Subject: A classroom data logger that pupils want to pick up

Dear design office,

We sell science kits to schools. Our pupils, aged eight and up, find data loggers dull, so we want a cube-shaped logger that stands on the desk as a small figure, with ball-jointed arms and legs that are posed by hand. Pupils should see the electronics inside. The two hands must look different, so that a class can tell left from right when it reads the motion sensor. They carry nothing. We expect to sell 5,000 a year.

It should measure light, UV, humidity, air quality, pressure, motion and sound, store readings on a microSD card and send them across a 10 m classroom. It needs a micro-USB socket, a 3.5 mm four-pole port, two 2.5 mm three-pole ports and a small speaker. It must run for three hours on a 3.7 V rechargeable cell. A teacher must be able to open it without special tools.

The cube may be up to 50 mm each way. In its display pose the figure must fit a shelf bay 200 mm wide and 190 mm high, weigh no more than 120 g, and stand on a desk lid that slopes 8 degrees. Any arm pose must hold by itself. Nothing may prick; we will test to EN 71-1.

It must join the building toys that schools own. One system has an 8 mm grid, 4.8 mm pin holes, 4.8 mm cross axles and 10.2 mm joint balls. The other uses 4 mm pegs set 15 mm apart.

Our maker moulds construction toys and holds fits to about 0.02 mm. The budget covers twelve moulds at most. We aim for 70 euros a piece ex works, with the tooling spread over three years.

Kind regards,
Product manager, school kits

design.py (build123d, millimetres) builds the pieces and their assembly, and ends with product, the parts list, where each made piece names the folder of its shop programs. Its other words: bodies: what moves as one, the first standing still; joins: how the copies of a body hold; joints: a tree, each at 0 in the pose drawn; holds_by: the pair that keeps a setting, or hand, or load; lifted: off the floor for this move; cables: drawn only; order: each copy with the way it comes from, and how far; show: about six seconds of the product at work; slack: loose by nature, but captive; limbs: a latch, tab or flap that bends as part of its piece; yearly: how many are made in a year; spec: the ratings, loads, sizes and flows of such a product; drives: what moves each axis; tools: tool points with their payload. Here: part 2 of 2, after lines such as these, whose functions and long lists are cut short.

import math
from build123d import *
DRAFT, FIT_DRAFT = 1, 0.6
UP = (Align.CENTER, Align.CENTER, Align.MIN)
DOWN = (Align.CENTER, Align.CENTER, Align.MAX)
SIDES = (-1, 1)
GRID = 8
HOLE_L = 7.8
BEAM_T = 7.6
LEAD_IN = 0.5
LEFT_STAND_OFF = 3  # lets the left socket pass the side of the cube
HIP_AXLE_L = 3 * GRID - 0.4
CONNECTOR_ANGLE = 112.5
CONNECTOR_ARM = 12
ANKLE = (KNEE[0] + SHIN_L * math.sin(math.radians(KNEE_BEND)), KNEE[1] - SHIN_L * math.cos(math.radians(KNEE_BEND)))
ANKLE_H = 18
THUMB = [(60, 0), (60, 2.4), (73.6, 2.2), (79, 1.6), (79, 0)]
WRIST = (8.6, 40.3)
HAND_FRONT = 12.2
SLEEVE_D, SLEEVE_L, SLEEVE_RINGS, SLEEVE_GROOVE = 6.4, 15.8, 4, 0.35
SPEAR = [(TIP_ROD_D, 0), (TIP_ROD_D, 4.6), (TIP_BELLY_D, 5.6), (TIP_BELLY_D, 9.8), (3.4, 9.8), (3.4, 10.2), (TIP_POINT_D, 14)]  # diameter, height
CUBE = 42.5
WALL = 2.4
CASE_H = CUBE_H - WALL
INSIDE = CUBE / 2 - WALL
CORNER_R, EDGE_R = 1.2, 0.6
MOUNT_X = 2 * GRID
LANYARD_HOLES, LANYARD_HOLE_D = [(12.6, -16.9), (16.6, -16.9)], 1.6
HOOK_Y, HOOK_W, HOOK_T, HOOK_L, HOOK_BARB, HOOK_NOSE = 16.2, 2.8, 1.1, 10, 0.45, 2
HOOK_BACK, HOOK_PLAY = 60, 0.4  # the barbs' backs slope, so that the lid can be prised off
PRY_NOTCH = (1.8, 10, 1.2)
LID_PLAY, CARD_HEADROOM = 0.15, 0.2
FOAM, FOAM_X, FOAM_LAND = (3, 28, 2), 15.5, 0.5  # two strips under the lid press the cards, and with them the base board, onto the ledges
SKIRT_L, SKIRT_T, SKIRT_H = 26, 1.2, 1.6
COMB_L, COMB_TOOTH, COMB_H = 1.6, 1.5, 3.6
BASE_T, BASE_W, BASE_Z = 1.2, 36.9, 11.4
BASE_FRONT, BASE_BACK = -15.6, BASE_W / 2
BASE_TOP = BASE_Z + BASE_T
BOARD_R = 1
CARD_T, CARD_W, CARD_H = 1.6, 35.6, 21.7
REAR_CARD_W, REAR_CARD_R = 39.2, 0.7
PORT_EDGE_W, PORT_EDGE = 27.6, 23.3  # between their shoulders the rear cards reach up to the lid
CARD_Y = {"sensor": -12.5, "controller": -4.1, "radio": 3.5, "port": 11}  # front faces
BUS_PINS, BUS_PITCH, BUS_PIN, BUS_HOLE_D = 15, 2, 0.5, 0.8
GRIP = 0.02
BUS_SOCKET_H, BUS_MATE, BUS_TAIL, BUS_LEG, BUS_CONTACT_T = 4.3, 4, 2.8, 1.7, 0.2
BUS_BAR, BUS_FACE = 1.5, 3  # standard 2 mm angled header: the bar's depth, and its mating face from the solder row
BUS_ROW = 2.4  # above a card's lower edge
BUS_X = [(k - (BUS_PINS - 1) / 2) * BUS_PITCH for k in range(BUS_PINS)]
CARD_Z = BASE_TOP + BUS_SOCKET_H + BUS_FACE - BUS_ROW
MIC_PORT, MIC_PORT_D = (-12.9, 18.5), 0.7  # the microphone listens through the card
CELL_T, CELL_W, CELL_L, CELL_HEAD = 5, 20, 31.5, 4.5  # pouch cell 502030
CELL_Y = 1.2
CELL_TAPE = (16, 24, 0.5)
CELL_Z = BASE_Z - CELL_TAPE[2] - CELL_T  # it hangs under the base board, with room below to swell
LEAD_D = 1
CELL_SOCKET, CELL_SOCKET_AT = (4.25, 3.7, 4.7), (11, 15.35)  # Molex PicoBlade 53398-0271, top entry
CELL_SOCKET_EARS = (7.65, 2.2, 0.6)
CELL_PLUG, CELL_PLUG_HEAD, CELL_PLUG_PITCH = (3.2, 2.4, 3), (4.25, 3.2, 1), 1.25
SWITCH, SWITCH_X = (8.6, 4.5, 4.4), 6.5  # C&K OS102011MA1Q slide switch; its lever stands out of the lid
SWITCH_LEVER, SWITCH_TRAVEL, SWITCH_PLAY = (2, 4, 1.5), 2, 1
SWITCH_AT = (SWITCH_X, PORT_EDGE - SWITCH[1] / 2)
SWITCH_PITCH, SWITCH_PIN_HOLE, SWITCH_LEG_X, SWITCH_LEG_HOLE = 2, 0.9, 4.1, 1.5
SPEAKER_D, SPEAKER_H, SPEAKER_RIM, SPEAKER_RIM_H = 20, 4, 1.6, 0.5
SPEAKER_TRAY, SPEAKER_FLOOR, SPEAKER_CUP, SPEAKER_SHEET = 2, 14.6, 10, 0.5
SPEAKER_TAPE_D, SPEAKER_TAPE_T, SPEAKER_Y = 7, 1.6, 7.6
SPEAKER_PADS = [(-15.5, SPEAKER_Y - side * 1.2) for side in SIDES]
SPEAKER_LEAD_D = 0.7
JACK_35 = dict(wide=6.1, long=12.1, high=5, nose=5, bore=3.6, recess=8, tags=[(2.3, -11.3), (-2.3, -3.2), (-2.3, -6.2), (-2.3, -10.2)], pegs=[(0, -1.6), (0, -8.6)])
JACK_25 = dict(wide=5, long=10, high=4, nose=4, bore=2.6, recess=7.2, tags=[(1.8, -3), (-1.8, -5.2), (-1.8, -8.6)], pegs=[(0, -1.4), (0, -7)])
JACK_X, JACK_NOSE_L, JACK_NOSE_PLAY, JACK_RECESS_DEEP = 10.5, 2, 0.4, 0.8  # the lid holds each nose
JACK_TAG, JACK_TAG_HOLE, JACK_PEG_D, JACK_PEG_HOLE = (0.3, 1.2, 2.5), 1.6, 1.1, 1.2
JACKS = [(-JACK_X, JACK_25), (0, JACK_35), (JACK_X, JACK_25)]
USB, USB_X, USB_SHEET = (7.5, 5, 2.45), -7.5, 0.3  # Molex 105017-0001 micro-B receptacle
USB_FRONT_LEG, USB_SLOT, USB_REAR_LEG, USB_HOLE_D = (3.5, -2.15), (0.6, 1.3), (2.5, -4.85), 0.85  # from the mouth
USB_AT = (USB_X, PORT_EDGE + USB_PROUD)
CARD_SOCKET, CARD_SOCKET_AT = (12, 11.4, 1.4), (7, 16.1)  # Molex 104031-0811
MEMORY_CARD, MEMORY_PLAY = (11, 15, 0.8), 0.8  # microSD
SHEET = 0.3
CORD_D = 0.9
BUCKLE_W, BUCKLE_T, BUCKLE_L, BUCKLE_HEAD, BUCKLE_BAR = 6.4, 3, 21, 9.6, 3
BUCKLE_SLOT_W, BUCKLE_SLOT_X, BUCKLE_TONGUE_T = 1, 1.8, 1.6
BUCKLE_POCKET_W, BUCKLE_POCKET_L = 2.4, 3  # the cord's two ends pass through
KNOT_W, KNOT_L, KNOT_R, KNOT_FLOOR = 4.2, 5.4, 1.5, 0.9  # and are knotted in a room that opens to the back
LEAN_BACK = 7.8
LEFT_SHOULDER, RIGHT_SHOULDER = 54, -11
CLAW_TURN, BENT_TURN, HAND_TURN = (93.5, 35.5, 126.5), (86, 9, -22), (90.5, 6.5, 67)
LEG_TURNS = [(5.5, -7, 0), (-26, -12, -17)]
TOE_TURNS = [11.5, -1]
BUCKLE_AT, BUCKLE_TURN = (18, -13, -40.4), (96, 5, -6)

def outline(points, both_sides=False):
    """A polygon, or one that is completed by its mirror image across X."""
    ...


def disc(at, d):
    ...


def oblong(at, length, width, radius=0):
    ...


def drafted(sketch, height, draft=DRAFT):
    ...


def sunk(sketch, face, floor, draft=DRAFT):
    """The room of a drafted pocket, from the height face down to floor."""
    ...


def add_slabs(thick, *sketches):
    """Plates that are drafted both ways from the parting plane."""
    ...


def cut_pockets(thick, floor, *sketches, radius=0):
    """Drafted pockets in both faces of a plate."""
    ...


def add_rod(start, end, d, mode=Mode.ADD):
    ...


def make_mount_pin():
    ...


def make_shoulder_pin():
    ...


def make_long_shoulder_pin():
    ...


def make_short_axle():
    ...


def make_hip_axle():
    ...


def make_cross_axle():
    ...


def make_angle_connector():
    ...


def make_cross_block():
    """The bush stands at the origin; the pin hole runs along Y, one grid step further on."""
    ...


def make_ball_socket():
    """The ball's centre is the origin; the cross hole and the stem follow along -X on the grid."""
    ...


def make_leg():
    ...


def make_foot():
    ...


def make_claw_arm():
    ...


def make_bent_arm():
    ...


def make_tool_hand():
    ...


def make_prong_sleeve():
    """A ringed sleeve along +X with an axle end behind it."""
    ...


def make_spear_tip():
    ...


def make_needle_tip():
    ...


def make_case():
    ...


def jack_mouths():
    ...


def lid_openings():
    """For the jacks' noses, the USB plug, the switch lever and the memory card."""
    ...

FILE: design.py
def make_lid():
    """The underside lies on z = 0."""
    out = INSIDE - LID_PLAY
    crest = HOOK_NOSE - HOOK_L - (LID_PLAY + HOOK_BARB) / math.tan(math.radians(HOOK_BACK))
    barb = [(out - HOOK_T - 0.15, 0), (out, 0), (out, HOOK_NOSE - HOOK_L), (INSIDE + HOOK_BARB, crest),
            (INSIDE + HOOK_BARB, crest - 0.3), (out - 0.2, -HOOK_L), (out - HOOK_T, -HOOK_L)]
    gap, floor = CARD_T / 2 + LID_PLAY, CARD_Z + CARD_H + CARD_HEADROOM - CASE_H
    half = [(gap, floor), (gap, 2 * LEAD_IN - COMB_H), (gap + LEAD_IN, -COMB_H)]
    with BuildPart() as comb_gap:
        extrude(Plane.YZ * outline(half + [(-y, z) for y, z in reversed(half)]), amount=COMB_L / 2 + LID_PLAY, both=True)
    comb = sunk(oblong((0, 0), COMB_L, CARD_T + 2 * (COMB_TOOTH + LID_PLAY)), 0, -COMB_H, FIT_DRAFT)
    with BuildPart() as hook:
        extrude(Plane.XZ * outline(barb), amount=HOOK_W, both=True)
        add(sunk(oblong((out, 0), GRID, HOOK_W), 0, -HOOK_L, FIT_DRAFT), mode=Mode.INTERSECT)
    with BuildPart() as lid:
        add(drafted(oblong((0, 0), CUBE, CUBE, CORNER_R), WALL))
        fillet(lid.faces().sort_by(Axis.Z)[-1].edges(), EDGE_R)
        add([sunk(opening, WALL, 0) for opening in lid_openings()], mode=Mode.SUBTRACT)
        add([sunk(disc(at, jack["recess"]), WALL, WALL - JACK_RECESS_DEEP) for at, jack in jack_mouths()], mode=Mode.SUBTRACT)
        add(drafted(oblong((-CUBE / 2, 0), 2 * PRY_NOTCH[0], PRY_NOTCH[1], LEAD_IN), PRY_NOTCH[2]), mode=Mode.SUBTRACT)
        for side in SIDES:
            add(sunk(oblong((0, side * (out - SKIRT_T / 2)), SKIRT_L, SKIRT_T), 0, -SKIRT_H))
            add(sunk(oblong((side * FOAM_X, 0), FOAM[0] + 0.4, FOAM[1] + 0.4), 0, -FOAM_LAND))
            for y in CARD_Y.values():  # combs over the cards' upper corners
                with Locations((side * (out - COMB_L / 2), y + CARD_T / 2, 0)):
                    add(comb)
                    add(comb_gap.part, mode=Mode.SUBTRACT)
            with Locations(*[Pos(0, y, 0) * Rot(0, 0, 90 - 90 * side) for y in (-HOOK_Y, HOOK_Y)]):
                add(hook.part)
    return lid.part


def make_base_board():
    with BuildPart() as board:
        extrude(oblong((0, (BASE_FRONT + BASE_BACK) / 2), BASE_W, BASE_BACK - BASE_FRONT, BOARD_R), amount=BASE_T)
    return board.part


def both_legs(at):
    return [(side * at[0], at[1]) for side in SIDES]


def card(shape, *holes):
    """A plug-in board: the middle of its lower edge is the origin."""
    with BuildPart() as board:
        with BuildSketch():
            add(shape)
            add([*[disc((x, BUS_ROW), BUS_HOLE_D) for x in BUS_X], *holes], mode=Mode.SUBTRACT)
        extrude(amount=CARD_T)
    return board.part


def rear_card(*holes):
    with BuildSketch() as shape:
        add([oblong((0, CARD_H / 2), REAR_CARD_W, CARD_H), oblong((0, PORT_EDGE / 2), PORT_EDGE_W, PORT_EDGE)])
        fillet(shape.vertices(), REAR_CARD_R)
    return card(shape.sketch, *holes)


def make_sensor_card():
    return card(oblong((0, CARD_H / 2), CARD_W, CARD_H, BOARD_R), disc(MIC_PORT, MIC_PORT_D))


def make_controller_card():
    with BuildSketch() as usb:
        with Locations(*both_legs(USB_FRONT_LEG)):
            SlotOverall(USB_SLOT[1], USB_SLOT[0], rotation=90)
        with Locations(*both_legs(USB_REAR_LEG)):
            Circle(USB_HOLE_D / 2)
    with BuildSketch() as switch:
        with GridLocations(SWITCH_PITCH, 0, 3, 1):
            Circle(SWITCH_PIN_HOLE / 2)
        with Locations(*both_legs((SWITCH_LEG_X, 0))):
            Circle(SWITCH_LEG_HOLE / 2)
    return rear_card(Pos(*USB_AT) * usb.sketch, Pos(*SWITCH_AT) * switch.sketch)


def make_radio_card():
    return rear_card()


def make_port_card():
    jack_holes = [disc((x + dx, PORT_EDGE + dy), d) for x, jack in JACKS for kind, d in (("tags", JACK_TAG_HOLE), ("pegs", JACK_PEG_HOLE)) for dx, dy in jack[kind]]
    return rear_card(*jack_holes, *[disc(pad, BUS_HOLE_D) for pad in SPEAKER_PADS])


def buckle_pocket():
    return oblong((0, 0), BUCKLE_POCKET_W, CORD_D + 0.15, CORD_D / 2)


def knot_room():
    return Pos(0, 0.2 - BUCKLE_POCKET_L - KNOT_L / 2, -BUCKLE_T / 2) * drafted(oblong((0, 0), KNOT_W, KNOT_L, KNOT_R), BUCKLE_T - KNOT_FLOOR)


def make_lanyard_buckle():
    """The cord enters at the origin, and the buckle hangs along -Y."""
    open_l = BUCKLE_L - BUCKLE_HEAD - BUCKLE_BAR
    with BuildPart() as buckle:
        add_slabs(BUCKLE_T, oblong((0, -BUCKLE_L / 2), BUCKLE_W, BUCKLE_L, 0.6))
        cut_pockets(BUCKLE_T, BUCKLE_TONGUE_T / 2, oblong((0, -BUCKLE_HEAD - open_l / 2), 2 * BUCKLE_SLOT_X + BUCKLE_SLOT_W, open_l))
        with Locations(*[(side * (BUCKLE_SLOT_X - 0.05), -BUCKLE_HEAD - open_l / 2) for side in SIDES]):
            Box(BUCKLE_SLOT_W, open_l - 1, BUCKLE_T, mode=Mode.SUBTRACT)
        extrude(Plane.XZ * buckle_pocket(), amount=BUCKLE_POCKET_L, mode=Mode.SUBTRACT)
        add(knot_room(), mode=Mode.SUBTRACT)
    return buckle.part


# Bought parts; those on a board stand on z = 0


def make_bus_socket_legs():
    """Contacts that stand beside the pins, with their solder legs turned to the front and the back in turn."""
    face, high = (BUS_PIN - GRIP) / 2, BUS_SOCKET_H - 2 * SHEET
    with BuildPart() as legs:
        with Locations(*[Pos(x, 0) * Rot(0, 0, 180 * (k + 1)) * Pos(0, face) for k, x in enumerate(BUS_X)]):
            Box(BUS_PIN, BUS_LEG - face, BUS_CONTACT_T, align=(Align.CENTER, Align.MIN, Align.MIN))
            Box(BUS_PIN, BUS_CONTACT_T, high, align=(Align.CENTER, Align.MIN, Align.MIN))
    return legs.part


def make_bus_socket():
    with BuildPart() as socket:
        Box(BUS_PINS * BUS_PITCH + 0.4, BUS_PITCH, BUS_SOCKET_H, align=UP)
        with Locations(*[(x, 0, BUS_SOCKET_H) for x in BUS_X]):
            Box(BUS_PIN - GRIP, BUS_PIN - GRIP, BUS_MATE + 0.1, align=DOWN, mode=Mode.SUBTRACT)
        add(make_bus_socket_legs(), mode=Mode.SUBTRACT)
    return socket.part


def make_bus_header_pins():
    """Angled pins: up from the card at y = 0, then along -Y."""
    reach = BUS_FACE + BUS_MATE
    with BuildPart() as pins:
        with Locations(*[(x, 0, BUS_PITCH / 2 + BUS_PIN / 2) for x in BUS_X]):
            Box(BUS_PIN, BUS_PIN, BUS_TAIL + BUS_PITCH / 2 + BUS_PIN / 2, align=DOWN)
            Box(BUS_PIN, reach, BUS_PIN, align=(Align.CENTER, Align.MAX, Align.MAX))
    return pins.part


def make_bus_header():
    with BuildPart() as bar:
        with Locations((0, BUS_BAR / 2 - BUS_FACE)):
            Box(BUS_PINS * BUS_PITCH, BUS_BAR, BUS_PITCH, align=UP)
        with Locations(*[Pos(x + BUS_PITCH / 2, -BUS_BAR, BUS_PITCH) * Rot(0, 45, 0) for x in BUS_X[:-1]]):
            Box(0.3, 3 * BUS_PITCH, 0.3, mode=Mode.SUBTRACT)  # where the strip snaps
        add(make_bus_header_pins(), mode=Mode.SUBTRACT)
    return bar.part


def make_cell():
    with BuildPart() as cell:
        with Locations((0, CELL_HEAD / 2)):
            Box(CELL_W, CELL_L - CELL_HEAD, CELL_T, align=UP)
        fillet(cell.edges().filter_by(Axis.Y), 0.3 * CELL_T)
    return cell.part


def make_cell_guard():
    with BuildPart() as guard:
        with Locations((0, (CELL_HEAD - CELL_L) / 2, CELL_T / 2)):
            Box(CELL_W - 0.5, CELL_HEAD, CELL_T - 1)
        fillet(guard.faces().sort_by(Axis.Y)[0].edges(), 0.5)
    return guard.part


def make_cell_tape():
    with BuildPart() as tape:
        Box(*CELL_TAPE, align=UP)
    return tape.part


def make_lid_foam():
    with BuildPart() as strip:
        Box(*FOAM, align=DOWN)
    return strip.part


def make_cell_plug(under=0):
    with BuildPart() as plug:
        with Locations((0, 0, CELL_SOCKET[2])):
            Box(*CELL_PLUG_HEAD, align=UP)
            Box(CELL_PLUG[0] - under, CELL_PLUG[1] - under, CELL_PLUG[2], align=DOWN)
            with Locations((0, CELL_PLUG[1] / 2)):
                Box(CELL_PLUG_PITCH, 0.6, CELL_PLUG[2], align=DOWN)  # key
    return plug.part


def make_cell_socket():
    with BuildPart() as socket:
        Box(*CELL_SOCKET, align=UP)
        with Locations((0, (CELL_SOCKET[1] - CELL_SOCKET_EARS[1]) / 2)):
            Box(*CELL_SOCKET_EARS, align=UP)
        add(make_cell_plug(GRIP), mode=Mode.SUBTRACT)
    return socket.part


def make_switch():
    """The lever points to +Y."""
    with BuildPart() as body:
        Box(*SWITCH, align=UP)
        with Locations((0, SWITCH[1] / 2, SWITCH[2] / 2)):
            Box(SWITCH_LEVER[0] + SWITCH_TRAVEL, 2, SWITCH_LEVER[2] + 0.1, mode=Mode.SUBTRACT)
        with GridLocations(SWITCH_PITCH, 0, 3, 1):
            Box(0.6, 0.4, 2 * CARD_T, align=DOWN)  # pins
        with Locations(*both_legs((SWITCH_LEG_X, 0))):
            Box(SHEET, 1.1, 2 * CARD_T, align=DOWN)  # the frame's legs
    return body.part


def make_switch_lever():
    with BuildPart() as lever:
        with Locations((-SWITCH_TRAVEL / 2, SWITCH[1] / 2 + SWITCH_LEVER[1], SWITCH[2] / 2)):  # off
            Box(SWITCH_LEVER[0], SWITCH_LEVER[1] + 0.95, SWITCH_LEVER[2], align=(Align.CENTER, Align.MAX, Align.CENTER))
    return lever.part


def jack(wide, long, high, nose, bore, tags, pegs, **_):
    """The body's front face is at y = 0, and the plug enters from +Y."""
    with BuildPart() as body:
        Box(wide, long, high, align=(Align.CENTER, Align.MAX, Align.MIN))
        add_rod((0, -1, high / 2), (0, JACK_NOSE_L, high / 2), nose - GRIP)
        add_rod((0, -long, high / 2), (0, JACK_NOSE_L, high / 2), bore, Mode.SUBTRACT)
        with Locations(*tags):
            Box(*JACK_TAG, align=DOWN)
        with Locations(*pegs):
            Cylinder(JACK_PEG_D / 2, 1, align=DOWN)
    return body.part


def make_bus_jack():
    return jack(**JACK_35)


def make_probe_jack():
    return jack(**JACK_25)


def make_usb_socket():
    """The mouth is at y = 0 and faces +Y; the shell's narrow side lies on the board."""
    wide, long, high = USB
    shell = outline([(-wide * 0.38, 0), (wide * 0.38, 0), (wide / 2, high * 0.35), (wide / 2, high), (-wide / 2, high), (-wide / 2, high * 0.35)])
    with BuildPart() as socket:
        extrude(Plane.XZ * shell, amount=long)
        with Locations(*both_legs(USB_FRONT_LEG), *both_legs(USB_REAR_LEG)):
            Box(USB_SHEET, USB_SHEET, high)
        with BuildSketch(Plane.XZ):
            add(shell)
            offset(amount=-USB_SHEET, kind=Kind.INTERSECTION)
            with Locations((0, high * 0.65)):
                Rectangle(wide * 0.66, 2 * USB_SHEET, mode=Mode.SUBTRACT)  # tongue
        extrude(amount=long - 1.5, mode=Mode.SUBTRACT)
    return socket.part


def make_memory_card(under=0):
    wide, long, thick = MEMORY_CARD
    with BuildPart() as memory:
        with Locations((0, 0.4 - CARD_SOCKET[1] / 2, CARD_SOCKET[2] / 2)):
            Box(wide - under, long, thick - under, align=(Align.CENTER, Align.MIN, Align.CENTER))
    return memory.part


def make_card_socket():
    with BuildPart() as socket:
        Box(*CARD_SOCKET, align=UP)
        add(make_memory_card(GRIP), mode=Mode.SUBTRACT)
    return socket.part


def make_speaker():
    """The rim's front lies on z = 0, and the magnet points to -Z."""
    rim, mouth, floor = SPEAKER_D / 2, SPEAKER_D / 2 - SPEAKER_RIM, SPEAKER_FLOOR / 2
    under = -SPEAKER_TRAY - SPEAKER_SHEET
    with BuildPart() as basket:
        with BuildSketch(Plane.XZ):
            Polygon((0, -SPEAKER_TRAY), (floor, -SPEAKER_TRAY), (mouth, -SPEAKER_RIM_H), (mouth, 0), (rim, 0), (rim, -2 * SPEAKER_RIM_H),
                    (mouth + 0.3, -2 * SPEAKER_RIM_H), (floor + 0.4, under), (SPEAKER_CUP / 2, under), (SPEAKER_CUP / 2, -SPEAKER_H), (0, -SPEAKER_H), align=None)
        revolve(axis=Axis.Z)
        with Locations((0, (SPEAKER_FLOOR + SPEAKER_CUP) / 4, under)):
            Box(4, 1.6, 0.6, align=DOWN)  # terminals
    return basket.part


def make_speaker_cone():
    mouth, dome, film = SPEAKER_D / 2 - SPEAKER_RIM, SPEAKER_CUP * 0.36, 0.25
    low = 0.6 - SPEAKER_TRAY
    with BuildPart() as cone:
        with BuildSketch(Plane.XZ):
            with BuildLine():
                for up in (0, film):
                    Line((mouth, up - SPEAKER_RIM_H), (dome, low + up))
                    ThreePointArc((dome, low + up), (dome / 2, low + up + 0.19 * dome), (0, low + up + 0.25 * dome))
                Line((mouth, -SPEAKER_RIM_H), (mouth, film - SPEAKER_RIM_H))
                Line((0, low + 0.25 * dome), (0, low + 0.25 * dome + film))
            make_face()
        revolve(axis=Axis.Z)
    return cone.part


def make_speaker_tape():
    with BuildPart() as tape:
        Cylinder(SPEAKER_TAPE_D / 2, SPEAKER_TAPE_T, align=UP)
    return tape.part


# Places, from the cube outward; each pair is left, then right

UPRIGHT = Plane.YZ.location  # a flat moulding that stands in the side view
hubs = [Pos(side * MOUNT_X, 0, -CONNECTOR_ARM) for side in SIDES]
hip_arms = [hub * Rot(90 - CONNECTOR_ANGLE, 0, 0) for hub in hubs]
hip_sockets = [arm * Pos(0, CONNECTOR_ARM + GRID, -GRID) * Rot(0, 90, 0) for arm in hip_arms]
legs = [Pos(socket.position) * Rot(*turn) * UPRIGHT for socket, turn in zip(hip_sockets, LEG_TURNS)]
stand_offs = (LEFT_STAND_OFF, 0)
shoulders = [hub * Pos(side * (GRID + off), 0, 0) * Rot(turn, 0, 0) for hub, side, off, turn in zip(hubs, SIDES, stand_offs, (LEFT_SHOULDER, RIGHT_SHOULDER))]
arm_sockets = [shoulder * Pos(side * 2 * GRID, GRID, BEAM_T) * Rot(0, 0, 90 - 90 * side) for shoulder, side in zip(shoulders, SIDES)]
claw = Pos(arm_sockets[0].position) * Rot(*CLAW_TURN)
bent = Pos(arm_sockets[1].position) * Rot(*BENT_TURN)
hand = Pos((bent * Pos(*WRIST)).position) * Rot(*HAND_TURN)
sleeves = [hand * Pos(HAND_FRONT, -side * GRID, 0) for side in SIDES]
tips = [sleeve * Pos(SLEEVE_L, 0, 0) * Rot(0, 90, 0) for sleeve in sleeves]
buckle = Pos(*BUCKLE_AT) * Rot(*BUCKLE_TURN)

cards = {name: Pos(0, y + CARD_T, CARD_Z) * Rot(90, 0, 0) for name, y in CARD_Y.items()}
faces = {name: place * Pos(0, 0, CARD_T) for name, place in cards.items()}
bus_sockets = [Pos(0, y - BUS_PITCH / 2, BASE_TOP) for y in CARD_Y.values()]
bus_headers = [face * Pos(0, BUS_ROW) for face in faces.values()]
cell_socket = Pos(*CELL_SOCKET_AT, BASE_TOP)
switch = faces["controller"] * Pos(*SWITCH_AT)
card_socket = faces["radio"] * Pos(*CARD_SOCKET_AT)
speaker_tape = cards["port"] * Pos(0, SPEAKER_Y) * Rot(0, 180, 0)
speaker = speaker_tape * Pos(0, 0, SPEAKER_TAPE_T + SPEAKER_H) * Rot(0, 0, -90)

# The figure leans back, and sideways until both ankles are level over their soles
stride = (Rot(-LEAN_BACK, 0, 0) * legs[1] * Pos(*ANKLE)).position - (Rot(-LEAN_BACK, 0, 0) * legs[0] * Pos(*ANKLE)).position
lean = Rot(0, math.degrees(math.atan2(stride.Z, stride.X)), 0) * Rot(-LEAN_BACK, 0, 0)
torso = Pos(0, 0, ANKLE_H - (lean * legs[0] * Pos(*ANKLE)).position.Z) * lean
ankles = [(torso * leg * Pos(*ANKLE)).position for leg in legs]
feet = [Pos(ankle.X, ankle.Y, 0) * Rot(0, 0, turn) for ankle, turn in zip(ankles, TOE_TURNS)]

if __name__ == "__main__":
    ball_socket, probe_jack = make_ball_socket(), make_probe_jack()
    mount_pin, connector, block, leg, foot, sleeve = make_mount_pin(), make_angle_connector(), make_cross_block(), make_leg(), make_foot(), make_prong_sleeve()
    short_axle, hip_axle, lid_foam = make_short_axle(), make_hip_axle(), make_lid_foam()
    bus_socket, bus_socket_legs, bus_header, bus_header_pins = make_bus_socket(), make_bus_socket_legs(), make_bus_header(), make_bus_header_pins()
    assembly = Compound(children=[
        torso * make_case(),  # Case-1
        torso * Pos(0, 0, CASE_H) * make_lid(),  # Lid-1
        *[torso * Pos(side * FOAM_X, 0, CASE_H - FOAM_LAND) * lid_foam for side in SIDES],  # Lid foam
        torso * Pos(0, CELL_Y + CELL_HEAD / 2, CELL_Z + CELL_T) * make_cell_tape(),  # Cell tape-1
        torso * Pos(0, CELL_Y, CELL_Z) * make_cell(),  # Cell-1
        torso * Pos(0, CELL_Y, CELL_Z) * make_cell_guard(),  # Cell guard-1
        torso * Pos(0, 0, BASE_Z) * make_base_board(),  # Base board-1
        *[torso * place * bus_socket for place in bus_sockets],  # Bus socket
        *[torso * place * bus_socket_legs for place in bus_sockets],  # Bus socket legs
        torso * cell_socket * make_cell_socket(),  # Cell socket-1
        torso * cell_socket * make_cell_plug(),  # Cell plug-1
        torso * switch * make_switch(),  # Switch-1
        torso * switch * make_switch_lever(),  # Switch lever-1
        torso * cards["sensor"] * make_sensor_card(),  # Sensor card-1
        torso * cards["controller"] * make_controller_card(),  # Controller card-1
        torso * cards["radio"] * make_radio_card(),  # Radio card-1
        torso * cards["port"] * make_port_card(),  # Port card-1
        *[torso * place * bus_header for place in bus_headers],  # Bus header

        *[torso * place * bus_header_pins for place in bus_headers],  # Bus header pins
        torso * faces["controller"] * Pos(*USB_AT) * make_usb_socket(),  # USB socket-1
        torso * card_socket * make_card_socket(),  # Card socket-1
        torso * card_socket * make_memory_card(),  # Memory card-1
        torso * faces["port"] * Pos(0, PORT_EDGE) * make_bus_jack(),  # Bus jack-1
        *[torso * faces["port"] * Pos(side * JACK_X, PORT_EDGE) * probe_jack for side in SIDES],  # Probe jack
        torso * speaker_tape * make_speaker_tape(),  # Speaker tape-1
        torso * speaker * make_speaker(),  # Speaker-1
        torso * speaker * make_speaker_cone(),  # Speaker cone-1
        torso * buckle * make_lanyard_buckle(),  # Lanyard buckle-1
        *[torso * Pos(side * MOUNT_X, 0, 0) * Rot(0, -90, 0) * mount_pin for side in SIDES],  # Mount pin
        *[torso * hub * Rot(0, -90, 0) * connector for hub in hubs],  # Angle connector
        *[torso * arm * Pos(0, CONNECTOR_ARM - HOLE_L + HIP_AXLE_L / 2, 0) * Rot(0, 0, 90) * hip_axle for arm in hip_arms],  # Hip axle
        *[torso * place * ball_socket for place in hip_sockets],  # Hip socket
        torso * Pos(MOUNT_X, 0, 0) * hip_sockets[0] * Pos(-2 * GRID, 0, 0) * Rot(0, 90, 0) * make_cross_axle(),  # Cross axle-1
        torso * hubs[0] * Pos(-(GRID + LEFT_STAND_OFF) / 2, 0, 0) * make_long_shoulder_pin(),  # Long shoulder pin-1
        torso * hubs[1] * Pos(GRID / 2, 0, 0) * make_shoulder_pin(),  # Shoulder pin-1
        *[torso * shoulder * Pos(0, GRID, 0) * Rot(0, 0, -90) * block for shoulder in shoulders],  # Cross block
        *[torso * shoulder * Pos(0, GRID, BEAM_T / 2) * Rot(0, 90, 0) * short_axle for shoulder in shoulders],  # Short axle
        *[torso * place * ball_socket for place in arm_sockets],  # Arm socket
        torso * claw * make_claw_arm(),  # Claw arm-1
        torso * bent * make_bent_arm(),  # Bent arm-1
        torso * hand * make_tool_hand(),  # Tool hand-1
        *[torso * place * sleeve for place in sleeves],  # Prong sleeve
        torso * tips[0] * make_spear_tip(),  # Spear tip-1
        torso * tips[1] * make_needle_tip(),  # Needle tip-1
        *[torso * place * leg for place in legs],  # Leg
        *[place * foot for place in feet],  # Foot
    ])


def point(place, *at):
    return list((torso * place * Pos(*at or (0, 0, 0))).position)


def way(place, *along):
    return list(Vector(point(place, *along)) - Vector(point(place)))


def put(copies, place, *along, travel=25):
    return {"put": copies, "from": way(place, *along), "travel": travel}


def made(folder, material, finish, **more):
    return {"folder": folder, "material": material, "finish": finish, **more}


def bought(name, material, finish, grams, **more):
    return {"bought": name, "material": material, "finish": finish, "grams": grams, **more}


def ball_joint(name, on, moves, place, axis, holds_by, tilt, lean, turn, **more):
    return {"name": name, "type": "ball", "on": on, "moves": moves, "at": point(place), "axis": axis,
            "range": {"tilt": tilt, "lean": lean, "turn": turn}, "holds_by": holds_by, **more}


def lead(d, finish, place, points, first, last, ends="torso"):
    """A cable through points; its first and last two may ride on another body."""
    ways = [first, *[tuple((Vector(b) - Vector(a)).normalized()) for a, b in zip(points, points[2:])], last]
    bodies = [ends] * 2 + ["torso"] * (len(points) - 4) + [ends] * 2
    return {"d": d, "finish": finish, "through": [[body, point(place, *at), way(place, *along)] for body, at, along in zip(bodies, points, ways)]}


cube = Location()
on_floor = [torso.inverse() * place for place in feet]
BLACK, POM = "#171615 plastic", "acetal (POM)"
CELL_NAME = "lithium polymer pouch cell 502030, 3.7 V, 250 mAh, 500 mA, with protection board and 70 mm leads, full swelling 1 mm at most"
SOCKET_NAME = "pin header, female 1x15, 2 mm pitch, 4.3 mm high, surface mount"
HEADER_NAME = "pin header 1x15, 2 mm pitch, angled"
SWITCH_NAME = "slide switch C&K OS102011MA1Q, SPDT, right angle, 4 mm lever, 12 V 0.1 A"
SPEAKER_NAME = "small loudspeaker 20 x 4, 32 ohm, 0.25 W"
CELL_PINS = [(CELL_SOCKET_AT[0] - side * CELL_PLUG_PITCH / 2, CELL_SOCKET_AT[1]) for side in SIDES]
CELL_PLUG_TOP = BASE_TOP + CELL_SOCKET[2] + CELL_PLUG_HEAD[2]
CARD_NAMES = ["Sensor card-1", "Controller card-1", "Radio card-1", "Port card-1"]
CARD_PARTS = [[], ["USB socket-1", "Switch-1"], ["Card socket-1"], ["Bus jack-1", "Probe jack-1", "Probe jack-2"]]

product = {
    "name": "Sensor cube figure with ball-joint limbs",
    "yearly": 5000,
    "pieces": {
        "Case": made("case", "PC", "clear"),
        "Lid": made("lid", "PC", "clear"),
        "Base board": made("base_board", "FR4", "white plastic"),
        "Sensor card": made("sensor_card", "FR4", "white plastic"),
        "Controller card": made("controller_card", "FR4", "white plastic"),
        "Radio card": made("radio_card", "FR4", "white plastic"),
        "Port card": made("port_card", "FR4", "white plastic"),
        "Long shoulder pin": made("long_shoulder_pin", POM, BLACK),
        "Hip socket": made("ball_socket", "ABS", "#2b2a28 plastic"),
        "Arm socket": made("ball_socket", "ABS", "#ec6212 plastic"),
        "Claw arm": made("claw_arm", POM, BLACK),
        "Bent arm": made("bent_arm", "PC", BLACK),
        "Tool hand": made("tool_hand", "ABS", "#11601f plastic"),
        "Prong sleeve": made("prong_sleeve", "ABS", "#3d3934 plastic"),
        "Spear tip": made("spear_tip", "stainless steel", "stainless steel"),
        "Needle tip": made("needle_tip", "stainless steel", "stainless steel"),
        "Leg": made("leg", "PC", "#77705f plastic"),
        "Foot": made("foot", "ABS", "#2b2a28 plastic"),
        "Mount pin": bought("Technic axle pin with friction ridges", POM, "#b9b5a8 plastic", 0.29),
        "Shoulder pin": bought("Technic pin with friction ridges", POM, BLACK, 0.29),
        "Short axle": bought("Technic cross axle, 2 modules", POM, BLACK, 0.3),
        "Hip axle": bought("Technic cross axle, 3 modules", POM, BLACK, 0.45),
        "Cross axle": bought("Technic cross axle, 6 modules", POM, BLACK, 0.9),
        "Angle connector": bought("Technic axle and pin connector, angled 112.5 degrees", "ABS", "#a09c8c plastic", 0.7),
        "Cross block": bought("Technic cross block, axle hole and pin hole", "ABS", BLACK, 0.48),
        "Lanyard buckle": bought("lanyard loop, 0.9 mm cord with buckle", POM, BLACK, 0.4),
        "Lid foam": bought("self-adhesive foam strip 3 x 28 x 2, polyurethane", "foam", "white foam", 0.04),
        "Cell": bought(CELL_NAME, "foil pouch, lithium polymer", "silver foil", 6),
        "Cell guard": bought(CELL_NAME, "circuit board under polyimide tape", "#c9a21a tape", 0.7),
        "Cell tape": bought("double-sided foam tape 16 x 24 x 0.5", "foam", "white foam", 0.04),
        "Cell socket": bought("wire-to-board socket Molex PicoBlade 53398-0271, 2-way, 1.25 mm pitch, top entry, 1 A", "pa6", "#eee8d8 plastic", 0.1),
        "Cell plug": bought("wire-to-board plug Molex PicoBlade 51021-0200, 2-way, 1.25 mm pitch, keyed, 1 A", "pa6", "#eee8d8 plastic", 0.05),
        "Bus socket": bought(SOCKET_NAME, "pbt, glass-filled", "black plastic", 0.33),
        "Bus socket legs": bought(SOCKET_NAME, "phosphor bronze, tinned", "tin", 0.07),
        "Bus header": bought(HEADER_NAME, "pbt, glass-filled", "black plastic", 0.13),
        "Bus header pins": bought(HEADER_NAME, "brass, gold flash", "gold", 0.35),
        "Switch": bought(SWITCH_NAME, "zinc steel", "zinc steel", 0.37),
        "Switch lever": bought(SWITCH_NAME, "pom", "black plastic", 0.04),
        "USB socket": bought("USB micro-B receptacle Molex 105017-0001, through-hole shell legs, 5 V 1.8 A", "stainless steel", "stainless steel", 0.25),
        "Card socket": bought("microSD socket Molex 104031-0811, push-pull, surface mount", "stainless steel", "stainless steel", 0.35),
        "Memory card": bought("microSD memory card 8 GB", "epoxy", "black plastic", 0.25),
        "Bus jack": bought("audio jack socket PJ-320A, 3.5 mm, 4-pole, through-hole, with pegs", "pa6, glass-filled", "black plastic", 0.36),
        "Probe jack": bought("audio jack socket 2.5 mm, stereo, through-hole, with pegs", "pa6, glass-filled", "black plastic", 0.25),
        "Speaker": bought(SPEAKER_NAME, "zinc steel", "zinc steel", 2.4),
        "Speaker cone": bought(SPEAKER_NAME, "polyester film", "black", 0.08),
        "Speaker tape": bought("double-sided foam tape 7 round x 1.6", "foam", "white foam", 0.01),
    },
    "bodies": {
        "torso": ["Case-1"],
        "left upper arm": ["Cross block-1", "Short axle-1", "Arm socket-1"],
        "right upper arm": ["Cross block-2", "Short axle-2", "Arm socket-2"],
        "claw arm": ["Claw arm-1"],
        "bent arm": ["Bent arm-1"],
        "tool hand": ["Tool hand-1", "Prong sleeve-1", "Prong sleeve-2", "Spear tip-1", "Needle tip-1"],
        "left leg": ["Leg-1"],
        "right leg": ["Leg-2"],
        "left foot": ["Foot-1"],
        "right foot": ["Foot-2"],
        "switch lever": ["Switch lever-1"],
        "buckle": ["Lanyard buckle-1"],
    },
    "joins": [
        ["Lid-1", "Case-1", "snap"],
        *[[f"Lid foam-{k}", "Lid-1", "glue"] for k in (1, 2)],
        ["Cell tape-1", "Base board-1", "glue"],
        ["Cell-1", "Cell tape-1", "glue"],
        ["Cell guard-1", "Cell-1", "glue"],  # the cell comes with it welded to its tabs and taped over
        ["Cell socket-1", "Base board-1", "solder"],
        ["Cell plug-1", "Cell socket-1", "press"],  # held by its contacts and friction lock, and pulled by hand
        *[[f"Bus socket legs-{k}", "Base board-1", "solder"] for k in range(1, 5)],
        *[[f"Bus header pins-{k}", name, "solder"] for k, name in enumerate(CARD_NAMES, 1)],
        *[[f"Bus header pins-{k}", f"Bus socket-{k}", "press"] for k in range(1, 5)],  # sprung contacts; each card pulls out by hand
        *[[part, name, "solder"] for name, parts in zip(CARD_NAMES, CARD_PARTS) for part in parts],
        ["Memory card-1", "Card socket-1", "press"],  # sprung contacts; it pulls out through the lid
        ["Speaker tape-1", "Port card-1", "glue"],
        ["Speaker-1", "Speaker tape-1", "glue"],
        *[join for k, pin in ((1, "Long shoulder pin-1"), (2, "Shoulder pin-1")) for join in (
            [f"Mount pin-{k}", "Case-1", "snap"],
            [f"Mount pin-{k}", f"Angle connector-{k}", "press"],
            [f"Hip axle-{k}", f"Angle connector-{k}", "press"],
            [f"Hip axle-{k}", f"Hip socket-{k}", "press"],
            ["Cross axle-1", f"Hip socket-{k}", "press"],
            [pin, f"Angle connector-{k}", "snap"],  # the pin can turn at either end, and is counted with the torso
            [pin, f"Cross block-{k}", "snap"],
            [f"Short axle-{k}", f"Cross block-{k}", "press"],
            [f"Short axle-{k}", f"Arm socket-{k}", "press"],
            [f"Prong sleeve-{k}", "Tool hand-1", "press"])],
        ["Spear tip-1", "Prong sleeve-1", "glue"],
        ["Needle tip-1", "Prong sleeve-2", "glue"],
        # Each ball snaps in and then turns between sprung jaws, so these join two bodies
        ["Leg-1", "Hip socket-1", "snap"],
        ["Leg-1", "Foot-1", "snap"],
        ["Leg-2", "Hip socket-2", "snap"],
        ["Leg-2", "Foot-2", "snap"],
        ["Bent arm-1", "Arm socket-2", "snap"],
        ["Claw arm-1", "Arm socket-1", "snap"],
        ["Bent arm-1", "Tool hand-1", "snap"],
    ],
    # A ball moves any way until its neck meets the jaws or its limb meets another; each range is one turn from the pose with all else at rest
    "joints": [
        {"name": "left shoulder", "type": "hinge", "on": "torso", "moves": "left upper arm", "at": point(shoulders[0]), "axis": way(cube, 1, 0, 0), "holds_by": ["Long shoulder pin-1", "Cross block-1"]},
        # Swung straight down, the right hand reaches below the soles, so the figure is picked up for that
        {"name": "right shoulder", "type": "hinge", "on": "torso", "moves": "right upper arm", "at": point(shoulders[1]), "axis": way(cube, 1, 0, 0), "range": [-262, 13], "lifted": True, "holds_by": ["Shoulder pin-1", "Cross block-2"]},
        ball_joint("left elbow", "left upper arm", "claw arm", claw, way(claw, 1, 0, 0), ["Arm socket-1", "Claw arm-1"], [-52, 1], [-4, 107], [-180, 180]),
        ball_joint("right elbow", "right upper arm", "bent arm", bent, way(bent, 1, 0, 0), ["Arm socket-2", "Bent arm-1"], [-42, 29], [-79, 37], [-147, 155]),
        ball_joint("tool wrist", "bent arm", "tool hand", hand, way(hand, 1, 0, 0), ["Tool hand-1", "Bent arm-1"], [-118, 128], [-2, 2], [-36, 34]),
        ball_joint("left hip", "torso", "left leg", legs[0], way(legs[0], 0, 1, 0), ["Hip socket-1", "Leg-1"], [-9, 65], [-119, 15], [-180, 180], lifted=True),
        # The right leg itself brushes the hanging lanyard aside
        ball_joint("right hip", "torso", "right leg", legs[1], way(legs[1], 0, 1, 0), ["Hip socket-2", "Leg-2"], [-98, 17], [-39, 33], [-180, 50], lifted=True, after={"lanyard": 70}),
        ball_joint("left ankle", "left leg", "left foot", legs[0] * Pos(*ANKLE), [0, 0, 1], ["Foot-1", "Leg-1"], [-54, 30], [-134, 37], [-61, 35], lifted=True),
        ball_joint("right ankle", "right leg", "right foot", legs[1] * Pos(*ANKLE), [0, 0, 1], ["Foot-2", "Leg-2"], [-54, 19], [-104, 68], [-65, 180], lifted=True),
        # The buckle hangs on a cord and swings every way
        {"name": "lanyard", "type": "hinge", "on": "torso", "moves": "buckle", "at": point(cube, *LANYARD_HOLES[1], 0), "axis": way(cube, -1, 0, 0), "slack": True},
        {"name": "power switch", "type": "slide", "on": "torso", "moves": "switch lever", "at": point(switch), "axis": way(cube, 1, 0, 0), "range": [0, SWITCH_TRAVEL]},
    ],
    "limbs": [],  # no limb bends within itself
    # Cell, 3.7 V, 250 mAh: red and black lead, keyed plug and 500 mA fuse to the charger, whose thermistor lies over the cell
    # VSYS: from USB through a diode, else from the cell through a transistor, so that the charger sees only the cell
    # VSW, 0.32 A at most: VSYS behind the transistor that the slide switch turns on; the four lamps and the regulator on the controller card
    # 3.3 V, 600 mA regulator, about 60 mA drawn: processor, sensors (I2C), radio (serial), memory card (SPI) and power lamp, and the jacks through a 50 mA limiter
    # VBUS, 5 V from the USB socket: VSYS, and 100 mA for the charger on the base board
    # Speaker, 32 ohm, 60 mA: two leads from the transistor on the port card. No wire enters a limb.
    "cables": [
        # The cell's leads run back beside the sockets; the plug is mated before the base board goes into the case
        lead(LEAD_D, "red pvc", cube, [(9, -14.6, 7.9), (6.6, -17.2, 6.6), (4.4, -17.4, 9.8), (6.9, -17.4, 14.6), (10.9, -17.3, 16.2), (14.6, -16.9, 15.2), (16.6, -13.6, 13.8),
                                       (16.6, 0, 13.6), (16.6, 11.6, 14), (16, 15.2, 17.4), (13.8, 15.4, 19.8), (12, 15.4, 19.6), (*CELL_PINS[0], CELL_PLUG_TOP)], (-0.4, -1, -0.3), (0, 0, -1)),
        lead(LEAD_D, "black pvc", cube, [(7.6, -14.6, 8.5), (5.2, -16.6, 6.6), (3, -16.9, 9.6), (5.2, -16.9, 14.8), (10.7, -16.6, 17.8), (15, -16.2, 17), (16.8, -13.2, 15.3),
                                         (16.8, 0, 15), (16.8, 11.4, 15.4), (16.6, 14.9, 18.8), (13.8, 15.4, 21.2), (11.2, 15.4, 20.6), (*CELL_PINS[1], CELL_PLUG_TOP)], (-0.4, -1, -0.3), (0, 0, -1)),
        *[lead(SPEAKER_LEAD_D, finish, cards["port"], [(x, y, CARD_T), (x, y, -0.2), (x + 2.5, y, -1.6), (x + 6, y, -1.6), (-(SPEAKER_FLOOR + SPEAKER_CUP) / 4, y, -2.4)], (0, 0, -1), (1, 0, -0.4))
          for finish, (x, y) in zip(("red pvc", "black pvc"), SPEAKER_PADS)],
        lead(CORD_D, "black cord", cube, [(17.4, -13, -42), (17.4, -13.2, -38), (15.5, -15.5, -24), (14, -16.3, -15), (15.4, -16.6, -5.4), (16.6, -16.9, -0.6), (16.6, -16.9, 2.2), (14.6, -16.9, 3.6), (12.6, -16.9, 2.2), (12.6, -16.9, -0.6), (15.2, -15.6, -6), (14.4, -15.4, -15), (15.6, -14.6, -24), (18.4, -13.2, -38), (18.4, -13, -42)], (0, 0, 1), (0, 0, -1), "buckle"),
    ],
    "order": [
        *[{"group": name[:-2].lower(), "steps": [
            {"put": [name]},
            put([f"Bus header-{k}", f"Bus header pins-{k}"], cube, 0, -1, 0),
            *[put([part, "Switch lever-1"] if part == "Switch-1" else [part], cube, 0, -1, 0) for part in parts],
            *([put(["Speaker tape-1"], cube, 0, 1, 0), put(["Speaker-1", "Speaker cone-1"], cube, 0, 1, 0)] if name == "Port card-1" else [])]}
          for k, (name, parts) in enumerate(zip(CARD_NAMES, CARD_PARTS), 1)],
        {"group": "base", "steps": [
            {"put": ["Base board-1"]},
            *[put([f"Bus socket-{k}", f"Bus socket legs-{k}"], cube, 0, 0, 1) for k in range(1, 5)],
            put(["Cell socket-1"], cube, 0, 0, 1),
            put(["Cell tape-1"], cube, 0, 0, -1),
            put(["Cell-1", "Cell guard-1"], cube, 0, 0, -1),
            put(["Cell plug-1"], cube, 0, 0, 1, travel=8),
            put(["@sensor card"], cube, 0, 0, 1)]},  # the sensor card is the handle by which the base goes in and out
        {"group": "lid", "steps": [{"put": ["Lid-1"]}, put(["Lid foam-1", "Lid foam-2"], cube, 0, 0, -1)]},
        {"put": ["Case-1"]},
        put(["@base"], cube, 0, 0, 1, travel=45),
        *[put([f"@{name[:-2].lower()}"], cube, 0, 0, 1, travel=35) for name in CARD_NAMES[1:]],
        put(["@lid"], cube, 0, 0, 1),
        put(["Memory card-1"], cube, 0, 0, 1),
        put(["Mount pin-1", "Mount pin-2"], cube, 0, 0, -1),
        put(["Angle connector-1", "Angle connector-2"], cube, 0, 0, -1),
        put(["Hip axle-1", "Hip axle-2"], hip_arms[0], 0, 1, 0),
        put(["Hip socket-1", "Hip socket-2"], hip_arms[0], 0, 1, 0),
        put(["Cross axle-1"], cube, 1, 0, 0, travel=55),
        *[step for k, side, pin in ((0, -1, "Long shoulder pin-1"), (1, 1, "Shoulder pin-1")) for step in (
            put([pin], cube, side, 0, 0),
            {"group": f"upper arm {k + 1}", "steps": [
                {"put": [f"Cross block-{k + 1}"]},
                put([f"Short axle-{k + 1}"], shoulders[k], 0, 0, 1),
                put([f"Arm socket-{k + 1}"], shoulders[k], 0, 0, 1)]},
            put([f"@upper arm {k + 1}"], cube, side, 0, 0),
            put([f"Leg-{k + 1}"], hip_sockets[k], 1, 0, 0),
            put([f"Foot-{k + 1}"], on_floor[k], 0, 0, -1))],
        put(["Claw arm-1"], arm_sockets[0], 1, 0, 0),
        put(["Bent arm-1"], arm_sockets[1], 1, 0, 0),
        put(["Tool hand-1"], hand, 0, 0, -1),
        put(["Prong sleeve-1", "Prong sleeve-2"], hand, 1, 0, 0),
        put(["Spear tip-1", "Needle tip-1"], hand, 1, 0, 0),
        put(["Lanyard buckle-1"], cube, 0, -1, 0),  # it hangs on its cord, whose loop went through the floor before the base board
    ],
    "show": [
        {"move": {"power switch": SWITCH_TRAVEL}, "light": True, "seconds": 0.4},
        {"move": {"left shoulder": 50, "right shoulder": -30, "right elbow.lean": -35, "tool wrist.tilt": 50}, "seconds": 1.2},
        {"move": {"left elbow.lean": 60, "left elbow.turn": 60, "right elbow.turn": 70, "tool wrist.tilt": -60}, "seconds": 1.2},
        {"move": {"left shoulder": 0, "left elbow.lean": 0, "left elbow.tilt": -40, "right shoulder": -90, "right elbow.turn": 90, "right hip.tilt": -25, "right ankle.tilt": 12}, "seconds": 1.2},
        {"move": {"right hip.tilt": 0, "right ankle.tilt": 0, "left hip.turn": 20, "left ankle.turn": -20, "left elbow.turn": 0, "right elbow.lean": 0, "tool wrist.tilt": 0}, "seconds": 1},
        {"move": {"left hip.turn": 0, "left ankle.turn": 0, "left elbow.tilt": 0, "right shoulder": 0, "right elbow.turn": 0}, "seconds": 1.2},
    ],
    "drives": [],  # every joint is posed by hand and held by friction
    "tools": [{"on": "Claw arm-1", "at": point(claw, *THUMB[-1], 0), "payload_kg": 0}, {"on": "Spear tip-1", "at": point(tips[0], 0, 0, SPEAR[-1][1]), "payload_kg": 0}],
    "spec": {"grams": 106, "volts": 3.7, "run_hours": 3},
}
